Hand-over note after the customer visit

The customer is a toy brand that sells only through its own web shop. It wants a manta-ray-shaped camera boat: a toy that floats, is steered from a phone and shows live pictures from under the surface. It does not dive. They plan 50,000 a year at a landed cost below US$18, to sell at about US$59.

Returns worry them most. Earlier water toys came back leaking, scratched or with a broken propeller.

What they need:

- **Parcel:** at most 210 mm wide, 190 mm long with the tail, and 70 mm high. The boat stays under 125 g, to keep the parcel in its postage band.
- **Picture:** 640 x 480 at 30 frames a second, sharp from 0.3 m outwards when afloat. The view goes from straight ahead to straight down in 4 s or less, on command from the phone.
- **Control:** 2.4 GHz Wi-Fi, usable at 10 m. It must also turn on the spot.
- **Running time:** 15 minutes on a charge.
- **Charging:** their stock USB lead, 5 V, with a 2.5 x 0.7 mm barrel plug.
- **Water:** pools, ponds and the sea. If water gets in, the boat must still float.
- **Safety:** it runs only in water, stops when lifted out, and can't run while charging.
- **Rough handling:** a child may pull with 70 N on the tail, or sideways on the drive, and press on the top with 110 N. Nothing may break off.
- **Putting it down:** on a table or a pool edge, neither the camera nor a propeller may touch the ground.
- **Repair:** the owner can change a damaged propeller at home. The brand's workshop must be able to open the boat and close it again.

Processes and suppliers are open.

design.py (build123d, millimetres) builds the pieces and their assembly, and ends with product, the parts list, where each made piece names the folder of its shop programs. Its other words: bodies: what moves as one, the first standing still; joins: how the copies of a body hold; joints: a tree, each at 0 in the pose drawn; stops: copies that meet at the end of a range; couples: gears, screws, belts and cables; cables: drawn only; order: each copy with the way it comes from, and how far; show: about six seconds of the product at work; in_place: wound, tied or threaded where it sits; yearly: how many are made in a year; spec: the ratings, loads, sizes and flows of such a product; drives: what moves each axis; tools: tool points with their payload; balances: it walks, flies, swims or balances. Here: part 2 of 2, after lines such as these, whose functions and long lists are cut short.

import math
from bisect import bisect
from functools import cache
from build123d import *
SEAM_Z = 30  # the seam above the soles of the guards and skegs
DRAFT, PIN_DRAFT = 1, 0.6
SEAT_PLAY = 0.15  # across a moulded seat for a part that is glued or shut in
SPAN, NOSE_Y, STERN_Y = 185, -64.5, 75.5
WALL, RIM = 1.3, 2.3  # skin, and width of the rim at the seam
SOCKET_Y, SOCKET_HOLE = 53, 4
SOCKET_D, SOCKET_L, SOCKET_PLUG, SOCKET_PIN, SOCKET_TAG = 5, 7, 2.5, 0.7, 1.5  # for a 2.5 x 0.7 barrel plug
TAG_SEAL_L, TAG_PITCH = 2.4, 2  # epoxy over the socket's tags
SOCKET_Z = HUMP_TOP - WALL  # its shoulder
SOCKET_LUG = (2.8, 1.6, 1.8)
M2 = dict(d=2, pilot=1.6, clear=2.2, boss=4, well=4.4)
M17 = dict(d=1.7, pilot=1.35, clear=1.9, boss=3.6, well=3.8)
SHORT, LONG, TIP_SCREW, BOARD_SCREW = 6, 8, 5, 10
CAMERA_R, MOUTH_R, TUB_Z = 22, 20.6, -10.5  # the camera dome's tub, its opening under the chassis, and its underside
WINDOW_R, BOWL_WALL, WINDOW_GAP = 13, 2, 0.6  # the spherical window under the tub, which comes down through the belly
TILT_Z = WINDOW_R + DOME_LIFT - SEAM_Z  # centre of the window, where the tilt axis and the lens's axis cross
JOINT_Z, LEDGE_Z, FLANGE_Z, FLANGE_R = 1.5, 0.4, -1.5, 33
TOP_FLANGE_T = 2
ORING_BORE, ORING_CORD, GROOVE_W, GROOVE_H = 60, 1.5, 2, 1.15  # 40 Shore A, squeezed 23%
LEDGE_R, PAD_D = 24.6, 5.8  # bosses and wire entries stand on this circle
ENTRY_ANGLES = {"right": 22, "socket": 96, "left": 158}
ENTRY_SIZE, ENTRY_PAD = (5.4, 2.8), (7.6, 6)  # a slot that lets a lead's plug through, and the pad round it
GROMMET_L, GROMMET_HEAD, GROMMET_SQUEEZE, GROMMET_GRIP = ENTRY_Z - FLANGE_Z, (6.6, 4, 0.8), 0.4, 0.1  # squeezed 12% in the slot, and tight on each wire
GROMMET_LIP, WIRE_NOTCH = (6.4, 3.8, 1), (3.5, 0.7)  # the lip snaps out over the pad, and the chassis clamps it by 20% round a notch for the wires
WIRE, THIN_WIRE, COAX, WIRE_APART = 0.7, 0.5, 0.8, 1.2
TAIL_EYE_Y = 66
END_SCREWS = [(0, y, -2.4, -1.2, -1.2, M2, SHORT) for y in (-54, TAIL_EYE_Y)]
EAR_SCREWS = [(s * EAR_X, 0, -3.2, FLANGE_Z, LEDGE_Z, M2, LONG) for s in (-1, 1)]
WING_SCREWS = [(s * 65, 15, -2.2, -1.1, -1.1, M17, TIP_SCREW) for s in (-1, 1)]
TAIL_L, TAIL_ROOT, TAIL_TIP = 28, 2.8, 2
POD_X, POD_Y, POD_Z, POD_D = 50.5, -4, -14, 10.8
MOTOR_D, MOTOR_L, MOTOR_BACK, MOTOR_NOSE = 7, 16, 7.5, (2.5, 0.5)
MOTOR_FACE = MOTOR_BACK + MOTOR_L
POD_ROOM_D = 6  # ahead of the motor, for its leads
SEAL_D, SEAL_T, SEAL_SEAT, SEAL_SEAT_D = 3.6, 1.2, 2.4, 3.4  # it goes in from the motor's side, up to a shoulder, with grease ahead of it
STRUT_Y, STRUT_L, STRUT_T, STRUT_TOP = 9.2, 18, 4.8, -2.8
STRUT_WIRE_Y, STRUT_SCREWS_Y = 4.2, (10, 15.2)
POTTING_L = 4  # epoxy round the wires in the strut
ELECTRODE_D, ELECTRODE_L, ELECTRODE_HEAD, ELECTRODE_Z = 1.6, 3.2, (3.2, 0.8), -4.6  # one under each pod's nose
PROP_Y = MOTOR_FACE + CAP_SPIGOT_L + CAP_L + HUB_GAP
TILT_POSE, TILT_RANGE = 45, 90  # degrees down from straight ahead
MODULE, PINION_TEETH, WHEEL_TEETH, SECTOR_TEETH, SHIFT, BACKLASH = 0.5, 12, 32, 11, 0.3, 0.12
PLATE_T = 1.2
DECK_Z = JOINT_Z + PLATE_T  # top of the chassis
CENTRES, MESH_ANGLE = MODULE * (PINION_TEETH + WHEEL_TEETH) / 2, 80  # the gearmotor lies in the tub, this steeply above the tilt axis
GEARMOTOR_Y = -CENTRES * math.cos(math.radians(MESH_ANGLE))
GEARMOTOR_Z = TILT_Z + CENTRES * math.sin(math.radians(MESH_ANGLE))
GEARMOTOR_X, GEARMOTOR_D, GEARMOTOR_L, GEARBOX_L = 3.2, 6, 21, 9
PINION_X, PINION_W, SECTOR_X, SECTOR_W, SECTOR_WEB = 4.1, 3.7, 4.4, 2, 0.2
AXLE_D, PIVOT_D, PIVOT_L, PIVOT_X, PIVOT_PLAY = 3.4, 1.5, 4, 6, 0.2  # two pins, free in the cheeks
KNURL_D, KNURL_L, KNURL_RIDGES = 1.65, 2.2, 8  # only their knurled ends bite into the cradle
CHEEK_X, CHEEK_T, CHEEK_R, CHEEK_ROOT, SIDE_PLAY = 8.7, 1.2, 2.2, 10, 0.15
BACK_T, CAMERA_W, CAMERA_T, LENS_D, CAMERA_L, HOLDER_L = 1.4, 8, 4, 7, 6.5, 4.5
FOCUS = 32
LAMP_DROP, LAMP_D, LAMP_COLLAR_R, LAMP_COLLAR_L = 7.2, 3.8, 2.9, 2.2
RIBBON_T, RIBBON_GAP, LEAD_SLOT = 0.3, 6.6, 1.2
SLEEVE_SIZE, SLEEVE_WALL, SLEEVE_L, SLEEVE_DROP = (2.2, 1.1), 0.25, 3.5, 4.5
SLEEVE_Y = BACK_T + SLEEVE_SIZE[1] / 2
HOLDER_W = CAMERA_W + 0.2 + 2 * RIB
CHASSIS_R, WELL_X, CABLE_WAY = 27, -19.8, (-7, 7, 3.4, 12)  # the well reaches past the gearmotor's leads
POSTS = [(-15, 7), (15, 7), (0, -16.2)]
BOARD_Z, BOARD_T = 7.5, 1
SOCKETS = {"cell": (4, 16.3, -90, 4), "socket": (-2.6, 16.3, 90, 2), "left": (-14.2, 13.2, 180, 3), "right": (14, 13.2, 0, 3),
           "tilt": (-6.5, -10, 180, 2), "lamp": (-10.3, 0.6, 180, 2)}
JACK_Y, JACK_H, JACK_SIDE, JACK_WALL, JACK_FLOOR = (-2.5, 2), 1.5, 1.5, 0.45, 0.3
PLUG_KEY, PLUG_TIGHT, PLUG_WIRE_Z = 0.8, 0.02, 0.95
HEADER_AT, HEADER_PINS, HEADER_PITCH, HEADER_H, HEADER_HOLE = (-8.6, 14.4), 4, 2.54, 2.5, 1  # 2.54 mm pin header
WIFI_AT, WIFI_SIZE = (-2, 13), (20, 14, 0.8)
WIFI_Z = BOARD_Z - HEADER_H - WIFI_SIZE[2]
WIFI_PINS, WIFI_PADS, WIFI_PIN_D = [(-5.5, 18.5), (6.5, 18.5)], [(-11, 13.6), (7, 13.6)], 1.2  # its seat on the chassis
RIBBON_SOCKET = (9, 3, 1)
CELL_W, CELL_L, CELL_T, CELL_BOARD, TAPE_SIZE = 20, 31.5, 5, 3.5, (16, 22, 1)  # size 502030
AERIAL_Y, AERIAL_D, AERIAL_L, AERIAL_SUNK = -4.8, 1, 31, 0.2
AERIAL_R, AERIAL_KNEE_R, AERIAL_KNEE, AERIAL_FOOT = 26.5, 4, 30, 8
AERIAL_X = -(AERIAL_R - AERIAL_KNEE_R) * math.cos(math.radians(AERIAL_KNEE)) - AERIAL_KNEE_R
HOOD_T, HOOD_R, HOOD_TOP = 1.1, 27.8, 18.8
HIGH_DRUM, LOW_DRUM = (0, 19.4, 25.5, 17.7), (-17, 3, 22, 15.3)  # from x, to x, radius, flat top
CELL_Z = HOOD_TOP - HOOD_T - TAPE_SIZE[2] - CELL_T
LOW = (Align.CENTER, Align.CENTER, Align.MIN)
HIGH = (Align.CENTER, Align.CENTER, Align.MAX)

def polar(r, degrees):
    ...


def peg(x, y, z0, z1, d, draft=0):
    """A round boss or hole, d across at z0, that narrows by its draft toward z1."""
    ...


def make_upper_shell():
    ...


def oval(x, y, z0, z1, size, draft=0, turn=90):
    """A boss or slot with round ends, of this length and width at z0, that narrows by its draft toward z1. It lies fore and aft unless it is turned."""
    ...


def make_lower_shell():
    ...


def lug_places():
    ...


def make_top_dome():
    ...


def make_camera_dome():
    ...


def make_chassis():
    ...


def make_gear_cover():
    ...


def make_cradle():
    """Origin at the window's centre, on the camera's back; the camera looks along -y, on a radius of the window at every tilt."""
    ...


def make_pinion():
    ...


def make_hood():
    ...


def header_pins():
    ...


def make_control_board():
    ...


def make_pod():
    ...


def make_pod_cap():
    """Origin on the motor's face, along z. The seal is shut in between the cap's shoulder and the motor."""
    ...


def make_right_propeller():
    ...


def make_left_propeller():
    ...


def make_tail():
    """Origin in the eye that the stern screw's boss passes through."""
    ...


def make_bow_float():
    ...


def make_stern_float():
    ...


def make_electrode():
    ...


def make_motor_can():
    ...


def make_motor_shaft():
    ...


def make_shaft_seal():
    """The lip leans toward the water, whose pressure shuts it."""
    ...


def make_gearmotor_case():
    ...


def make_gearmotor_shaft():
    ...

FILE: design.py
def make_camera():
    with BuildPart() as camera:
        Box(CAMERA_W, CAMERA_W, CAMERA_T, align=LOW)
        Cylinder(LENS_D / 2, CAMERA_L, align=LOW)
        with Locations((0, 0, CAMERA_L)):
            Cone(1, LENS_D / 2 - 1, 0.8, align=HIGH, mode=Mode.SUBTRACT)
    return camera.part


def make_pivot_pin():
    with BuildPart() as pin:
        Cylinder(PIVOT_D / 2, PIVOT_L, align=LOW)
        chamfer(pin.edges().filter_by(GeomType.CIRCLE), 0.15)
        with BuildSketch(Plane.XY.offset(0.2)):  # straight knurl
            with PolarLocations(KNURL_D / 2 - 0.15, KNURL_RIDGES):
                RegularPolygon(0.15, 4)
        extrude(amount=KNURL_L)
    return pin.part


def make_lamp():
    with BuildPart() as lamp:
        Cylinder(1.5, 5.2, align=LOW)
        fillet(lamp.edges().sort_by(Axis.Z)[-1], 1.4)
        Cylinder(LAMP_D / 2, 1, align=LOW)
        with GridLocations(2.5, 0, 2, 1):
            Box(0.5, 0.5, BACK_T + 1, align=HIGH)
    return lamp.part


def make_wire_sleeve():
    """Shrunk flat over the lamp's two wires, and glued to the cradle's back."""
    with BuildPart() as sleeve:
        with BuildSketch():
            SlotOverall(*SLEEVE_SIZE)
            SlotOverall(*(size - 2 * SLEEVE_WALL for size in SLEEVE_SIZE), mode=Mode.SUBTRACT)
        extrude(amount=SLEEVE_L)
    return sleeve.part


def make_wifi_module():
    w, length, t = WIFI_SIZE
    with BuildPart() as module:
        with Locations((*WIFI_AT, 0)):
            Box(w, length, t, align=LOW)
        with Locations([(x, y, t) for x, y in WIFI_PINS]):
            Hole((WIFI_PIN_D + SEAT_PLAY) / 2)
        with Locations((0, WIFI_AT[1], t)):  # screening can
            Box(12, length / 2, 1.4, align=LOW)
        with Locations((0, WIFI_AT[1] - length / 2 + RIBBON_SOCKET[1] / 2, t)):  # socket for the camera's ribbon
            Box(*RIBBON_SOCKET, align=LOW)
        with Locations((*HEADER_AT, t)):
            Box(HEADER_PITCH, HEADER_PINS * HEADER_PITCH, HEADER_H, align=LOW)
        with Locations([(x, y, t) for x, y in header_pins()]):
            Box(0.64, 0.64, HEADER_H + BOARD_T + 1, align=LOW)
    return module.part


def make_aerial():
    """Stiff wire in a sleeve, bent in the plane XZ about the top dome's centre."""
    knee = polar(AERIAL_R - AERIAL_KNEE_R, 180 - AERIAL_KNEE)
    rest = AERIAL_L - (knee[1] - AERIAL_FOOT) - AERIAL_KNEE_R * math.radians(AERIAL_KNEE)
    with BuildPart() as aerial:
        with BuildLine(Plane.XZ):
            Line((AERIAL_X, AERIAL_FOOT), (AERIAL_X, knee[1]))
            CenterArc(knee, AERIAL_KNEE_R, 180, -AERIAL_KNEE)
            CenterArc((0, 0), AERIAL_R, 180 - AERIAL_KNEE, -math.degrees(rest / AERIAL_R))
        with BuildSketch(Plane((AERIAL_X, 0, AERIAL_FOOT))):
            Circle(AERIAL_D / 2)
        sweep()
    return aerial.part


def plug_plan(ways, more=0):
    """A plug's outline, with one corner cut off as its key. The lead leaves toward -y."""
    half, front, back = (ways - 1) * WIRE_APART / 2 + JACK_SIDE - JACK_WALL + more, JACK_Y[0] + JACK_WALL - more, JACK_Y[1] - JACK_WALL + more
    return Face(Wire.make_polygon([(-half, front), (half, front), (half, back), (PLUG_KEY - half, back), (-half, back - PLUG_KEY)]))


def make_board_socket(ways):
    row = (ways - 1) * WIRE_APART
    with BuildPart() as socket:
        with Locations((0, sum(JACK_Y) / 2)):
            Box(row + 2 * JACK_SIDE, JACK_Y[1] - JACK_Y[0], JACK_H, align=LOW)
        extrude(Pos(0, 0, JACK_FLOOR) * plug_plan(ways), JACK_H, dir=(0, 0, 1), mode=Mode.SUBTRACT)
        with Locations((0, JACK_Y[0], PLUG_WIRE_Z - WIRE / 2)):  # way for the wires
            Box(row + WIRE + 0.1, 3 * JACK_WALL, JACK_H, align=LOW, mode=Mode.SUBTRACT)
    return socket.part


def make_plug(ways):
    with BuildPart() as plug:
        extrude(Pos(0, 0, JACK_FLOOR) * plug_plan(ways, PLUG_TIGHT), JACK_H - JACK_FLOOR + 0.1, dir=(0, 0, 1))
        chamfer(plug.edges().group_by(Axis.Z)[0], 0.1)
    return plug.part


def make_cell():
    with BuildPart() as cell:
        with Locations((0, -CELL_BOARD / 2, 0)):
            Box(CELL_W, CELL_L - CELL_BOARD, CELL_T, align=LOW)
        fillet(cell.edges().filter_by(Axis.Y), 0.3 * CELL_T)
        with Locations((0, (CELL_L - CELL_BOARD) / 2, CELL_T / 2)):  # protection board under tape
            Box(CELL_W - 2, CELL_BOARD, 0.8 * CELL_T)
    return cell.part


def make_cell_tape():
    with BuildPart() as tape:
        Box(*TAPE_SIZE, align=LOW)
    return tape.part


def make_socket():
    """Origin on the shoulder that bears under the hump."""
    with BuildPart() as socket:
        Cylinder(SOCKET_D / 2, SOCKET_L, align=HIGH)
        Cylinder(SOCKET_HOLE / 2 - 0.1, WALL - 0.1, align=LOW)
        with Locations((0, SOCKET_D / 2, -SOCKET_L)):
            Box(*SOCKET_LUG, align=LOW)
        add(peg(0, 0, WALL, 1.5 - SOCKET_L, SOCKET_PLUG + 0.1), mode=Mode.SUBTRACT)
        add(peg(0, 0, 1 - SOCKET_L, -1, SOCKET_PIN))
        with Locations((0, 0, -SOCKET_L)):
            with GridLocations(TAG_PITCH, 0, 2, 1):
                Box(0.3, 1, SOCKET_TAG, align=HIGH)
    return socket.part


def make_grommet(wires):
    """Origin under its head, which lies on the wet side; its lip is on the dry side. It is threaded on the wires before their plug is crimped."""
    with BuildPart() as grommet:
        with BuildSketch():
            SlotOverall(*(size + GROMMET_SQUEEZE for size in ENTRY_SIZE))
        extrude(amount=-GROMMET_L)
        with BuildSketch(Plane.XY.offset(-GROMMET_L)):
            SlotOverall(*GROMMET_LIP[:2])
        extrude(amount=-GROMMET_LIP[2])
        chamfer(grommet.edges().group_by(Axis.Z)[0], 0.6)  # lead-in
        with BuildSketch():
            SlotOverall(*GROMMET_HEAD[:2])
        extrude(amount=GROMMET_HEAD[2])
        with Locations((0, 0, GROMMET_HEAD[2])):
            with GridLocations(WIRE_APART, 0, wires, 1):
                Hole((WIRE - GROMMET_GRIP) / 2)
    return grommet.part


def make_lead_potting():
    """Non-sag epoxy in the top of a strut's slot: it seals the pod and anchors its three wires."""
    with BuildPart() as plug:
        add(oval(0, 0, 0, -POTTING_L, ENTRY_SIZE, PIN_DRAFT))
        with GridLocations(0, WIRE_APART, 1, 3):
            Hole(WIRE / 2)
    return plug.part


def make_tag_seal():
    """Cast round the socket's tags and the ends of their wires."""
    with BuildPart() as bead:
        Cylinder(SOCKET_D / 2, TAG_SEAL_L, align=HIGH)
        fillet(bead.edges().sort_by(Axis.Z)[0], 0.3)
        with GridLocations(TAG_PITCH, 0, 2, 1):
            Box(0.3, 1, SOCKET_TAG, align=HIGH, mode=Mode.SUBTRACT)
        add([peg(s * TAG_PITCH / 2, 0, -SOCKET_TAG, -TAG_SEAL_L, WIRE) for s in (-1, 1)], mode=Mode.SUBTRACT)
    return bead.part


def make_o_ring():
    with BuildPart() as ring:
        Torus((ORING_BORE + ORING_CORD) / 2, ORING_CORD / 2)
    return ring.part


@cache
def make_screw(d, length):
    """Pan-head tapping screw with a cross recess."""
    head = 0.83 * d
    with BuildPart() as screw:
        with BuildSketch(Plane.XZ):
            Polygon((0, -length), (0.1 * d, -length), (d / 2, 0.8 * d - length), (d / 2, 0), (0.95 * d, 0), (0.95 * d, head), (0, head), align=None)
        revolve(axis=Axis.Z)
        fillet(screw.edges().filter_by(GeomType.CIRCLE).sort_by(Axis.Z)[-1], 0.35 * d)
        with Locations((0, 0, head)):
            Box(d, 0.22 * d, 0.5 * d, align=HIGH, mode=Mode.SUBTRACT)
            Box(0.22 * d, d, 0.5 * d, align=HIGH, mode=Mode.SUBTRACT)
    return screw.part


def at(x=0, y=0, z=0, turn=(0, 0, 0)):
    """A place given from the top dome's centre."""
    return Location((x, y, SEAM_Z + z), turn)


SIDES = (-1, 1)
OVER, AFT, AHEAD, ACROSS = (180, 0, 0), (-90, 0, 0), (90, 0, 0), (0, 90, 0)
CRADLE = at(0, 0, TILT_Z, (TILT_POSE, 0, 0))
PINION_TURN = Rot(0, 0, 90 - MESH_ANGLE)


def on_pod(side, y, turn=AFT):
    return at(side * POD_X, POD_Y + y, POD_Z, turn)


def on_board(name):
    x, y, heading, _ = SOCKETS[name]
    return at(x, y, BOARD_Z + BOARD_T, (0, 0, heading + 90))


def in_entry(name):
    return at(*polar(LEDGE_R, ENTRY_ANGLES[name]), FLANGE_Z, (0, 0, ENTRY_ANGLES[name] + 90)) * Rot(*OVER)


THREE_WAY, TWO_WAY = ([name for name, (*_, ways) in SOCKETS.items() if ways == n] for n in (3, 2))

if __name__ == "__main__":
    pod, cap, can, shaft, seal = make_pod(), make_pod_cap(), make_motor_can(), make_motor_shaft(), make_shaft_seal()
    electrode, grommet = make_electrode(), make_grommet(3)
    short_screw, long_screw = make_screw(M2["d"], SHORT), make_screw(M2["d"], LONG)
    assembly = Compound(children=[
        at() * make_lower_shell(),  # Lower shell-1
        at() * make_upper_shell(),  # Upper shell-1
        at() * make_top_dome(),  # Top dome-1
        at() * make_camera_dome(),  # Camera dome-1
        at(z=JOINT_Z - GROOVE_H / 2) * make_o_ring(),  # O-ring-1
        at(0, TAIL_EYE_Y) * make_tail(),  # Tail-1
        at() * make_bow_float(),  # Bow float-1
        at() * make_stern_float(),  # Stern float-1
        at(0, SOCKET_Y, SOCKET_Z) * make_socket(),  # Charging socket-1
        at(0, SOCKET_Y, SOCKET_Z - SOCKET_L) * make_tag_seal(),  # Tag potting-1
        in_entry("socket") * make_grommet(2),  # Socket grommet-1
        at() * make_chassis(),  # Chassis-1
        at() * make_gear_cover(),  # Gear cover-1
        at() * make_hood(),  # Hood-1
        CRADLE * make_cradle(),  # Cradle-1
        CRADLE * Location((0, 0, 0), AHEAD) * make_camera(),  # Camera-1
        CRADLE * Location((0, 0, -LAMP_DROP), AHEAD) * make_lamp(),  # Lamp-1
        CRADLE * Location((0, SLEEVE_Y, -SLEEVE_DROP)) * make_wire_sleeve(),  # Wire sleeve-1
        *[CRADLE * Location((s * PIVOT_X, 0, 0), (0, s * 90, 0)) * make_pivot_pin() for s in SIDES],  # Pivot pin
        at(GEARMOTOR_X, GEARMOTOR_Y, GEARMOTOR_Z, ACROSS) * make_gearmotor_case(),  # Tilt motor case-1
        at(GEARMOTOR_X, GEARMOTOR_Y, GEARMOTOR_Z, ACROSS) * PINION_TURN * make_gearmotor_shaft(),  # Tilt motor shaft-1
        at(PINION_X, GEARMOTOR_Y, GEARMOTOR_Z, ACROSS) * PINION_TURN * make_pinion(),  # Pinion-1
        at(z=BOARD_Z) * make_control_board(),  # Control board-1
        at(z=WIFI_Z) * make_wifi_module(),  # Wi-Fi module-1
        on_board("cell") * make_board_socket(4),  # Four-way socket-1
        on_board("cell") * make_plug(4),  # Four-way plug-1
        *[on_board(name) * make_board_socket(3) for name in THREE_WAY],  # Three-way socket
        *[on_board(name) * make_plug(3) for name in THREE_WAY],  # Three-way plug
        *[on_board(name) * make_board_socket(2) for name in TWO_WAY],  # Two-way socket
        *[on_board(name) * make_plug(2) for name in TWO_WAY],  # Two-way plug
        at(y=AERIAL_Y) * make_aerial(),  # Aerial-1
        at(z=CELL_Z, turn=(0, 0, 180)) * make_cell(),  # Cell-1
        at(0, CELL_BOARD / 2, CELL_Z + CELL_T) * make_cell_tape(),  # Cell tape-1
        *[on_pod(s, 0, (0, 0, 0)) * pod for s in SIDES],  # Pod
        *[on_pod(s, MOTOR_FACE) * cap for s in SIDES],  # Pod cap
        *[on_pod(s, MOTOR_FACE) * can for s in SIDES],  # Motor can
        *[on_pod(s, MOTOR_FACE) * shaft for s in SIDES],  # Motor shaft
        *[on_pod(s, MOTOR_FACE + SEAL_SEAT - SEAL_T) * seal for s in SIDES],  # Shaft seal
        on_pod(-1, PROP_Y) * Rot(0, 0, 90) * make_left_propeller(),  # Left propeller-1
        on_pod(1, PROP_Y) * Rot(0, 0, 90) * make_right_propeller(),  # Right propeller-1
        *[at(s * POD_X, POD_Y, POD_Z + ELECTRODE_Z) * electrode for s in SIDES],  # Electrode
        *[at(s * POD_X, POD_Y + STRUT_WIRE_Y, STRUT_TOP) * make_lead_potting() for s in SIDES],  # Lead potting
        *[in_entry(name) * grommet for name in ("left", "right")],  # Thruster grommet
        *[at(s * POD_X, POD_Y + y, STRUT_TOP + PLATE_T) * short_screw for s in SIDES for y in STRUT_SCREWS_Y],  # Short screw
        *[at(x, y, seat, OVER) * short_screw for x, y, seat, *_ in END_SCREWS],  # Short screw
        *[at(s * LEDGE_R, 0, DECK_Z + PLATE_T) * long_screw for s in SIDES],  # Long screw
        *[at(x, y, seat, OVER) * long_screw for x, y, seat, *_ in EAR_SCREWS],  # Long screw
        *[at(x, y, JOINT_Z + TOP_FLANGE_T) * long_screw for x, y in lug_places()],  # Long screw
        *[at(x, y, seat, OVER) * make_screw(M17["d"], TIP_SCREW) for x, y, seat, *_ in WING_SCREWS],  # Wing screw
        *[at(x, y, BOARD_Z + BOARD_T) * make_screw(M17["d"], BOARD_SCREW) for x, y in POSTS],  # Board screw
    ])

X, Y, Z = Vector(1, 0, 0), Vector(0, 1, 0), Vector(0, 0, 1)
BEND = 2.2  # radius of the wires' bends
LOOP_X, LOOP_Y, LOOP_Z = (36.5, 43.5), 9.5, -5.5  # each thruster's lead lies in a double fold beside the capsule
PAIR, TRIO = ((-0.5, "red pvc"), (0.5, "black pvc")), ((-1, "red pvc"), (0, "white pvc"), (1, "black pvc"))  # each wire's place in its lead
CELL_LEAD = ((-1.5, "red pvc"), (0.5, "white pvc"), (1.5, "black pvc"))  # the way beside plus is empty


def fixed(x, y, z, way):
    """A point of a wire on the hull, and its direction there."""
    return ["hull", [x, y, SEAM_Z + z], list(Vector(way).normalized())]

def carried(x, y, z, way):
    """The same on the cradle, in the cradle's coordinates."""
    return ["camera", list((CRADLE * Pos(x, y, z)).position), list(Vector(way).normalized().rotate(Axis.X, TILT_POSE))]


def at_plug(name, k, way):
    """Where a wire leaves its plug (way 1) or enters it (way -1)."""
    face = (on_board(name) * Pos(k * WIRE_APART, JACK_Y[0] + JACK_WALL, PLUG_WIRE_Z)).position
    return ["hull", list(face), list(Vector(*polar(way, SOCKETS[name][2])))]


def from_board(name, k):
    """From a plug down through its grommet, and out under the flange."""
    out = Vector(*polar(1, ENTRY_ANGLES[name]))
    hole, head = out * LEDGE_R + out.rotate(Axis.Z, 90) * k * WIRE_APART, FLANGE_Z - GROMMET_HEAD[2]
    turned = hole + out * BEND
    return [at_plug(name, k, 1), fixed(hole.X, hole.Y, DECK_Z, -Z), fixed(hole.X, hole.Y, head, -Z), fixed(turned.X, turned.Y, head - BEND, out)]


def thruster_wire(side, k):
    """Folded between the floats, behind the capsule's ear, and on to the strut: long enough for the camera dome to be held 50 mm above its place.
    The outer two wires feed the motor, and the middle one is the electrode's."""
    x, y, room = side * POD_X, POD_Y + STRUT_WIRE_Y + side * k * WIRE_APART, POD_Z + POD_ROOM_D / 2
    near, far = LOOP_X
    folds = [(FLANGE_R, 0, side * X), (far, 0, side * X), (far + BEND, 1, Z), (far, 2, -side * X), (near, 2, -side * X), (near - BEND, 3, Z), (near, 4, side * X)]
    way = [*from_board("left" if side < 0 else "right", k), *[fixed(side * out, LOOP_Y + side * k * WIRE_APART, LOOP_Z + up * BEND, to) for out, up, to in folds],
           fixed(x - side * (BEND + 1), y + 1.5, LOOP_Z + 3.5 * BEND, (side, -0.7, -0.3)), fixed(x, y, STRUT_TOP + PLATE_T, -Z), fixed(x, y, STRUT_TOP - POTTING_L, -Z)]
    if k == 0:
        return [*way, fixed(x, POD_Y + MOTOR_BACK / 3, room - 1, (0, -1, -1)), fixed(x, POD_Y, POD_Z + ELECTRODE_Z + ELECTRODE_L, -Z)]
    return [*way, fixed(x + k * 0.8, min(y, POD_Y + STRUT_WIRE_Y), room - 0.5, -Z), fixed(x + k * MOTOR_D / 5, POD_Y + MOTOR_BACK, POD_Z - 0.5, Y)]


def socket_wire(k):
    """Along the stern float's channel, and up between the cheeks of the socket's stand."""
    x, low = -k * TAG_PITCH, FLANGE_Z - GROMMET_HEAD[2] - BEND
    return [*from_board("socket", k), fixed(x, SOCKET_Y - 2 * SOCKET_D, low, Y), fixed(x, SOCKET_Y - BEND, low, Y), fixed(x, SOCKET_Y, low + BEND, Z),
            fixed(x, SOCKET_Y, SOCKET_Z - SOCKET_L - SOCKET_TAG, Z)]


def cell_wire(k):
    """Plus, thermistor and minus, from the cell's front end aft under it: long enough to be plugged in with the hood held aside."""
    (x, y, *_), z = SOCKETS["cell"], CELL_Z - 0.75 * WIRE
    x += k * WIRE_APART
    return [fixed(x, WIRE - CELL_L / 2, CELL_Z + 0.2, (0, 1, -0.3)), fixed(x, CELL_BOARD - CELL_L / 2, z, Y), fixed(x, y / 2, z, Y), at_plug("cell", k, -1)]


def round_edge(name, k):
    """Up past the board's left edge, and over it to a plug."""
    y, bend = SOCKETS[name][1] - k * WIRE_APART, BOARD_T + PLUG_WIRE_Z
    return [fixed(RISER_X, y, BOARD_Z, Z), fixed(RISER_X + bend, y, BOARD_Z + bend, X), at_plug(name, k, -1)]


def tilt_wire(k):
    """Back over the gearmotor's end, up through its well, and forward inside the hood."""
    back, y, bend = GEARMOTOR_X - GEARMOTOR_L, GEARMOTOR_Y - k * WIRE_APART, 3 * THIN_WIRE
    over = GEARMOTOR_Z + GEARMOTOR_D / 2 + THIN_WIRE
    return [fixed(back, y, GEARMOTOR_Z, -X), fixed(back - bend, y, GEARMOTOR_Z + bend, Z), fixed(back, y, over, X), fixed(RISER_X, y, DECK_Z, Z),
            fixed(RISER_X, (GEARMOTOR_Y + SOCKETS["tilt"][1]) / 2, (DECK_Z + BOARD_Z) / 2 - k * WIRE_APART, -Y), *round_edge("tilt", k)]


def lamp_wire(k):
    """Up the cradle's back through the sleeve, in a loop beside the ribbon, and under the board to its edge."""
    near, y = -k * 2 * THIN_WIRE, SOCKETS["lamp"][1] - k * WIRE_APART
    beside, behind = near - RIBBON_GAP / 2 - 1.2, CABLE_WAY[2] + 1.2
    return [carried(-k * 2.5, SLEEVE_Y, -LAMP_DROP, Z), carried(near, SLEEVE_Y, -SLEEVE_DROP, Z), carried(near, SLEEVE_Y, SLEEVE_L - SLEEVE_DROP, Z),
            carried(near - BEND, SLEEVE_Y + 1, 1, (-1, 1, 0)), fixed(beside, behind + BEND, TUB_Z + BOWL_WALL, Z), fixed(beside, behind, DECK_Z, Z),
            fixed(-CHEEK_X, y + BEND, BOARD_Z - BEND, (-1, -1, 0)), fixed(RISER_X + BEND, y, BOARD_Z - BEND, -X), *round_edge("lamp", k)]


RISER_X = LOW_DRUM[0] + HOOD_T + 0.7
WIFI_LEFT, WIFI_FRONT, WIFI_TOP = WIFI_AT[0] - WIFI_SIZE[0] / 2, WIFI_AT[1] - WIFI_SIZE[1] / 2, WIFI_Z + WIFI_SIZE[2]
RIBBON = [carried(0, -RIBBON_T / 2, CAMERA_W / 2, Z), carried(0, BACK_T / 2 + RIBBON_T, HOLDER_W / 2, Y), fixed(0, CABLE_WAY[2], TUB_Z + 1, Y),
          fixed(0, CABLE_WAY[2] + 2 * BEND, TUB_Z / 2, Z), fixed(0, CABLE_WAY[2] + 0.5, DECK_Z, Z), fixed(0, WIFI_FRONT, WIFI_TOP + RIBBON_SOCKET[2] / 2, Y)]
COAX_Z = WIFI_TOP + COAX / 2
AERIAL_FEED = [fixed(WIFI_LEFT + 1, WIFI_AT[1] - 1, COAX_Z, -X), fixed(LOW_DRUM[0] - 2, POSTS[0][1] + 1, COAX_Z, (-1, -2, 0)),
               fixed(AERIAL_X + 1.5, AERIAL_Y + 3, COAX_Z, (-1, -2, 0)), fixed(AERIAL_X, AERIAL_Y, AERIAL_FOOT, Z)]


def copies(name, *numbers):
    return [f"{name}-{n}" for n in numbers]


def put(names, way, travel):
    return {"put": names if isinstance(names, list) else [names], "from": list(way), "travel": travel}


def thruster(n, propeller_name):
    """The cap, with its seal inside, is pressed on the motor, so that the seal is centred before anything is glued."""
    return [{"group": f"cap {n}", "steps": [{"put": [f"Pod cap-{n}"]}, put(f"Shaft seal-{n}", -Y, 8)]},
            {"group": f"drive {n}", "steps": [{"put": [f"Motor can-{n}", f"Motor shaft-{n}"]}, put(f"@cap {n}", Y, 12), put(propeller_name, Y, 8)]},
            {"group": f"thruster {n}", "steps": [{"put": [f"Pod-{n}"]}, put(f"Electrode-{n}", -Z, 10), put(f"@drive {n}", Y, 22),
                                                 {"put": [f"Lead potting-{n}"], "in_place": "poured"}]}]


SIGHT = (-Y).rotate(Axis.X, TILT_POSE)
GREY = "#4b5155 plastic"
THRUSTER = "coreless motor 7 x 16, shaft 1 x 9, 3.7 V, 17000 rpm, 0.9 A stalled"
GEARMOTOR = "planetary gear motor 6 x 21, 700:1, 3.7 V, 20 rpm, 0.006 N m rated, 0.025 N m allowed, 0.12 A stalled"
product = {
    "name": "Manta Wi-Fi camera boat",
    "yearly": 50000,
    "pieces": {
        "Lower shell": {"folder": "lower_shell", "material": "ABS", "finish": GREY},
        "Upper shell": {"folder": "upper_shell", "material": "ABS", "finish": GREY},
        "Top dome": {"folder": "top_dome", "material": "PC", "finish": "#3a2e26 smoked clear"},
        "Camera dome": {"folder": "camera_dome", "material": "PC", "finish": "clear"},
        "Tail": {"folder": "tail", "material": "TPU", "finish": GREY},
        "Bow float": {"folder": "bow_float", "material": "foam", "finish": "dark grey foam"},
        "Stern float": {"folder": "stern_float", "material": "foam", "finish": "dark grey foam"},
        "Electrode": {"folder": "electrode", "material": "stainless steel 304", "finish": "nickel"},
        "Chassis": {"folder": "chassis", "material": "ABS", "finish": "black plastic"},
        "Gear cover": {"folder": "gear_cover", "material": "ABS", "finish": "black plastic"},
        "Hood": {"folder": "hood", "material": "ABS", "finish": "#8c847c plastic"},
        "Cradle": {"folder": "cradle", "material": "PA6", "finish": "black plastic"},
        "Pinion": {"folder": "pinion", "material": "acetal (POM)", "finish": "white plastic"},
        "Control board": {"folder": "control_board", "material": "FR4", "finish": "green"},
        "Pod": {"folder": "pod", "material": "ABS", "finish": GREY},
        "Pod cap": {"folder": "pod_cap", "material": "ABS", "finish": GREY},
        "Left propeller": {"folder": "left_propeller", "material": "PP", "finish": "black plastic"},
        "Right propeller": {"folder": "right_propeller", "material": "PP", "finish": "black plastic"},
        "Motor can": {"bought": THRUSTER, "material": "steel", "finish": "nickel", "grams": 2.7},
        "Motor shaft": {"bought": THRUSTER, "material": "stainless steel", "finish": "steel", "grams": 0.14},
        "Shaft seal": {"bought": "lip seal 1 x 3.6 x 1.2, NBR", "material": "rubber NBR", "finish": "black rubber", "grams": 0.02},
        "Tilt motor case": {"bought": GEARMOTOR, "material": "steel", "finish": "nickel", "grams": 1.4},
        "Tilt motor shaft": {"bought": GEARMOTOR, "material": "acetal (POM)", "finish": "black plastic", "grams": 0.05},
        "Camera": {"bought": f"camera module 8 x 8 x {CAMERA_L}, 640 x 480, 30 frames a second, 2 mm f/2.8 lens on a thread, focused at {FOCUS} mm and locked, 6 mm ribbon",
                   "material": "plastic", "finish": "black plastic", "grams": 0.6},
        "Pivot pin": {"bought": f"knurled pin for plastics {PIVOT_D} x {PIVOT_L}, straight knurl at one end", "material": "steel", "finish": "nickel", "grams": 0.06},
        "Lamp": {"bought": "white LED lamp 3 mm, 3 V 20 mA, 70 degree beam, leads cropped", "material": "epoxy", "finish": "clear", "grams": 0.1},
        "Wire sleeve": {"bought": "PVC heat-shrink sleeve 2.4 mm, 3.5 long", "material": "PVC", "finish": "black plastic", "grams": 0.01},
        "Wi-Fi module": {"bought": "Wi-Fi video module 20 x 14, 2.4 GHz, 3.3 V 0.22 A, with pin header, ribbon socket and coaxial lead", "material": "FR4", "finish": "green", "grams": 2},
        "Aerial": {"bought": "quarter-wave wire aerial, 2.4 GHz, 31 mm, on a 0.8 mm coaxial lead", "material": "copper wire in pvc", "finish": "black plastic", "grams": 0.1},
        "Cell": {"bought": "lithium polymer pouch cell 502030, 3.7 V, 250 mAh, 10C, protection board with 10k thermistor, three leads", "material": "foil pouch, lithium polymer",
                 "finish": "silver foil", "grams": 6.7},
        "Cell tape": {"bought": "double-sided foam tape 16 x 22 x 1", "material": "foam", "finish": "white foam", "grams": 0.05},
        "Charging socket": {"bought": "sealed DC socket 2.5 x 0.7, 5 V 1 A, with locating lug", "material": "PBT", "finish": "black plastic", "grams": 0.4},
        **{f"{name} {part}": {"bought": f"keyed wire-to-board {part}, 1.2 mm pitch, {ways} ways, 2.5 A", "material": "PBT", "finish": finish, "grams": 0.02 * ways}
           for name, ways in (("Two-way", 2), ("Three-way", 3), ("Four-way", 4)) for part, finish in (("socket", "black plastic"), ("plug", "white plastic"))},
        **{f"{name} grommet": {"bought": f"double-flanged sealing grommet for a 5.4 x 2.8 slot, {wires} wires of 0.7", "material": "silicone", "finish": "black rubber", "grams": 0.07}
           for name, wires in (("Socket", 2), ("Thruster", 3))},
        "Tag potting": {"bought": "epoxy potting compound", "material": "epoxy", "finish": "black plastic", "grams": 0.05},
        "Lead potting": {"bought": "epoxy potting compound, non-sag", "material": "epoxy", "finish": "black plastic", "grams": 0.06},
        "O-ring": {"bought": f"ORING {ORING_BORE}x{ORING_CORD}", "material": "silicone", "finish": "black rubber"},
        "Short screw": {"bought": f"TAPPING {M2['d']}x{SHORT}", "material": "stainless steel 304", "finish": "stainless steel"},
        "Long screw": {"bought": f"TAPPING {M2['d']}x{LONG}", "material": "stainless steel 304", "finish": "stainless steel"},
        "Wing screw": {"bought": f"TAPPING {M17['d']}x{TIP_SCREW}", "material": "stainless steel 304", "finish": "stainless steel"},
        "Board screw": {"bought": f"TAPPING {M17['d']}x{BOARD_SCREW}", "material": "stainless steel 304", "finish": "stainless steel"},
    },
    "bodies": {
        "hull": ["Lower shell-1"],
        "camera": ["Cradle-1", "Camera-1", "Lamp-1", "Wire sleeve-1", *copies("Pivot pin", 1, 2)],
        "pinion": ["Pinion-1", "Tilt motor shaft-1"],
        "left propeller": ["Left propeller-1", "Motor shaft-1"],
        "right propeller": ["Right propeller-1", "Motor shaft-2"],
    },
    "joins": [
        ["Camera-1", "Cradle-1", "glue"], ["Lamp-1", "Cradle-1", "glue"], ["Wire sleeve-1", "Cradle-1", "glue"], ["Pinion-1", "Tilt motor shaft-1", "press"],
        ["Wi-Fi module-1", "Control board-1", "solder"], ["Cell-1", "Cell tape-1", "glue"], ["Cell tape-1", "Hood-1", "glue"], ["Aerial-1", "Hood-1", "glue"],
        ["Tag potting-1", "Charging socket-1", "glue"], ["Left propeller-1", "Motor shaft-1", "press"], ["Right propeller-1", "Motor shaft-2", "press"],
        *[[f"{a}-{n}", f"{b}-{n}", how] for n in (1, 2)
          for a, b, how in (("Motor can", "Pod", "glue"), ("Pod cap", "Pod", "glue"), ("Electrode", "Pod", "glue"), ("Motor can", "Pod cap", "press"),
                            ("Shaft seal", "Pod cap", "press"), ("Lead potting", "Pod", "glue"))],
        *[[pin, "Cradle-1", "press"] for pin in copies("Pivot pin", 1, 2)],
        *[[grommet, "Camera dome-1", "press"] for grommet in ("Socket grommet-1", *copies("Thruster grommet", 1, 2))],
        *[join for size, numbers in (("Two-way", (1, 2, 3)), ("Three-way", (1, 2)), ("Four-way", (1,))) for n in numbers
          for join in ([f"{size} socket-{n}", "Control board-1", "solder"], [f"{size} plug-{n}", f"{size} socket-{n}", "press"])],
    ],
    "joints": [
        {"name": "tilt", "type": "hinge", "on": "hull", "moves": "camera", "at": [0, 0, SEAM_Z + TILT_Z], "axis": [1, 0, 0], "range": [-TILT_POSE, TILT_RANGE - TILT_POSE]},
        {"name": "tilt motor", "type": "hinge", "on": "hull", "moves": "pinion", "at": [GEARMOTOR_X, GEARMOTOR_Y, SEAM_Z + GEARMOTOR_Z], "axis": [1, 0, 0]},
        *[{"name": name, "type": "hinge", "on": "hull", "moves": name, "at": [s * POD_X, POD_Y + PROP_Y, SEAM_Z + POD_Z], "axis": [0, 1, 0]}
          for s, name in zip(SIDES, ("left propeller", "right propeller"))],
    ],
    "stops": [{"joint": "tilt", "at": end, "between": ["Cradle-1", "Chassis-1"]} for end in (-TILT_POSE, TILT_RANGE - TILT_POSE)],
    "couples": [{"follows": "tilt motor", "drive": "tilt", "ratio": -WHEEL_TEETH / PINION_TEETH, "between": ["Pinion-1", "Cradle-1"]}],
    "drives": [
        # R14 on the board holds the gearmotor's stall at a stop to 0.021 N m, which the teeth bear; the gearbox's friction holds the camera's angle.
        {"joint": "tilt", "by": ["Tilt motor case-1", "Tilt motor shaft-1"], "rated": 0.015, "peak": 0.045, "speed": 30},
        # The thrusters' driver holds each motor to 0.51 A, which is 0.001 N m of the 0.0018 that it would stall at: a fouled propeller can't burn it.
        *[{"joint": name, "by": [f"Motor can-{n}", f"Motor shaft-{n}"], "rated": 0.0007, "peak": 0.001, "speed": 48000}
          for n, name in ((1, "left propeller"), (2, "right propeller"))],
    ],
    "tools": [{"on": "Camera-1", "at": carried(0, -CAMERA_L, 0, -Y)[1], "payload_kg": 0}],
    "balances": True,  # it floats; on a table it stands on its guards and skegs
    # Rails: BAT, 3.7 V from the cell, 2.5 A at most (four-way plug J1, with the cell's thermistor). CHARGE, 5 V from the socket (J2), charges it at 0.3 A
    #   through fuse F1, diode D2 and charger U3, which shuts off above 6.6 V and outside 0 to 45 C.
    #   The controller U1 runs on BAT from 2.4 V up, and sleeps on about 10 uA.
    #   VM, BAT behind the main switch Q1, 0.95 A at full speed and 1.4 A with all motors stalled. Q1 is on only while U1 drives Q3.
    #   R17 and C17 at its gate ramp VM up, so that BAT holds for U1 as the drives come on.
    #   +3V3, 0.25 A from buck-boost converter U2, holds down to an empty cell.
    # Thrusters: driver U4 on VM, 0.51 A a motor at most and ramped over a second, the outer wires of a three-way lead through each wing (J3, J4).
    # Tilt motor: driver U6 on VM, through R14, a 0.5 mm pair (J5). Lamp: Q2 on VM, a 0.5 mm pair with a loop (J6).
    # Camera: its ribbon to the Wi-Fi module, which takes +3V3 and the serial line by its header (J7), and feeds the aerial by a coaxial lead.
    # Start and stop: the middle wire of each thruster's lead ends on its pod's electrode, and a capacitor keeps direct current off each.
    #   U1 reads the water between them with 20 us pulses. It starts when the reading drops eightfold to under 200 kohm (water from 15 uS/cm up).
    #   It drops Q1, and so all three drives and the Wi-Fi, half a second after the reading rises to 8 times its least afloat:
    #   a film on the hull reads 40 to 77 times that, in fresh water or salt. It also drops Q1 after five minutes without a phone, at 3.3 V and on a watchdog reset.
    # Charging interlock: with the plug in, Q4 holds Q3 and Q1 off, whatever U1 does.
    "cables": [
        *[{"d": WIRE, "finish": colour, "through": cell_wire(k)} for k, colour in CELL_LEAD],
        *[{"d": WIRE, "finish": colour, "through": way} for k, colour in TRIO for way in (thruster_wire(-1, k), thruster_wire(1, k))],
        *[{"d": WIRE, "finish": colour, "through": socket_wire(k)} for k, colour in PAIR],
        *[{"d": THIN_WIRE, "finish": colour, "through": way} for k, colour in PAIR for way in (tilt_wire(k), lamp_wire(k))],
        {"d": RIBBON_T, "finish": "orange plastic", "through": RIBBON},
        {"d": COAX, "finish": "black plastic", "through": AERIAL_FEED},
    ],
    "order": [
        *thruster(1, "Left propeller-1"),
        *thruster(2, "Right propeller-1"),
        {"group": "cradle", "steps": [{"put": ["Cradle-1"]}, put(["Camera-1", "Lamp-1"], SIGHT, 14), put("Wire sleeve-1", -SIGHT, 5)]},
        {"group": "tilt drive", "steps": [{"put": ["Tilt motor case-1", "Tilt motor shaft-1"]}, put("Pinion-1", X, 8)]},
        {"group": "board", "steps": [{"put": ["Control board-1"]}, put([*copies("Two-way socket", 1, 2, 3), *copies("Three-way socket", 1, 2), "Four-way socket-1"], Z, 5)]},
        {"group": "hood", "steps": [{"put": ["Hood-1"]}, put("Cell tape-1", -Z, 20), put("Cell-1", -Z, 20)]},
        # The cradle comes up between the cheeks, and its two pins are pressed in against each other.
        # The ribbon is plugged into the open Wi-Fi module, whose pins are then soldered from above the board.
        {"group": "works", "steps": [{"put": ["Chassis-1"]}, put("@cradle", -Z, 16), put("Pivot pin-1", -X, 6), put("Pivot pin-2", X, 6), put("@tilt drive", Z, 15),
                                     put("Gear cover-1", Z, 15), put("Wi-Fi module-1", Z, 8), put("@board", Z, 12), put(copies("Board screw", 1, 2, 3), Z, 14),
                                     put(copies("Two-way plug", 2, 3), Z, 5)]},
        {"group": "socket", "steps": [{"put": ["Charging socket-1"]}, {"put": ["Tag potting-1"], "in_place": "poured"}]},
        # With the camera dome held clear above the floats, the three plugs go up through its slots, and each grommet is pushed up by its head
        # until its lip snaps out, in view. The thrusters' slack is folded in once the dome is down; the chassis then clamps the lips.
        {"group": "bowl", "steps": [{"put": ["Camera dome-1"]}, put(["Socket grommet-1", *copies("Thruster grommet", 1, 2)], -Z, 6)]},
        {"put": ["Lower shell-1"]},
        put(["@thruster 1"], -Z, 12),
        put(["@thruster 2"], -Z, 12),
        put(copies("Short screw", 1, 2, 3, 4), Z, 12),
        put(["Bow float-1", "Stern float-1", "Tail-1"], Z, 20),
        put("@bowl", Z, 40),
        put("@socket", Z, 12),
        put("@works", Z, 28),
        put(["Two-way plug-1", *copies("Three-way plug", 1, 2), "Four-way plug-1"], Z, 5),
        put("@hood", Z, 20),
        put(copies("Long screw", 1, 2), Z, 20),
        put("Aerial-1", Z, 12),
        put("O-ring-1", Z, 30),
        put("Top dome-1", Z, 28),
        put(copies("Long screw", *range(5, 11)), Z, 30),
        put("Upper shell-1", Z, 35),
        put([*copies("Short screw", 5, 6), *copies("Long screw", 3, 4), *copies("Wing screw", 1, 2)], -Z, 16),
    ],
    "show": [
        {"move": {"tilt": -TILT_POSE, "left propeller": 720, "right propeller": -720}, "seconds": 1.5, "steady": True},
        {"move": {"tilt": TILT_RANGE - TILT_POSE, "left propeller": 1800, "right propeller": -1800}, "seconds": 3, "steady": True},
        {"light": True, "seconds": 0.5},
        {"move": {"tilt": 0, "left propeller": 2520, "right propeller": -1080}, "seconds": 1.5, "steady": True},
    ],
    "spec": {"size": [SPAN, STERN_Y - NOSE_Y + TAIL_L, 60], "grams": 104, "volts": 3.7, "watts": 3.5, "run_hours": 0.25,
             # a child's pull on the tail and on a pod, and a hand on the dome
             "loads": [{"on": "Tail-1", "newtons": 70, "way": list(Y)}, {"on": "Pod-2", "newtons": 70, "way": list(X), "at": [POD_X, POD_Y + STRUT_Y, SEAM_Z + POD_Z]},
                       {"on": "Top dome-1", "newtons": 110, "way": list(-Z)}]},
}
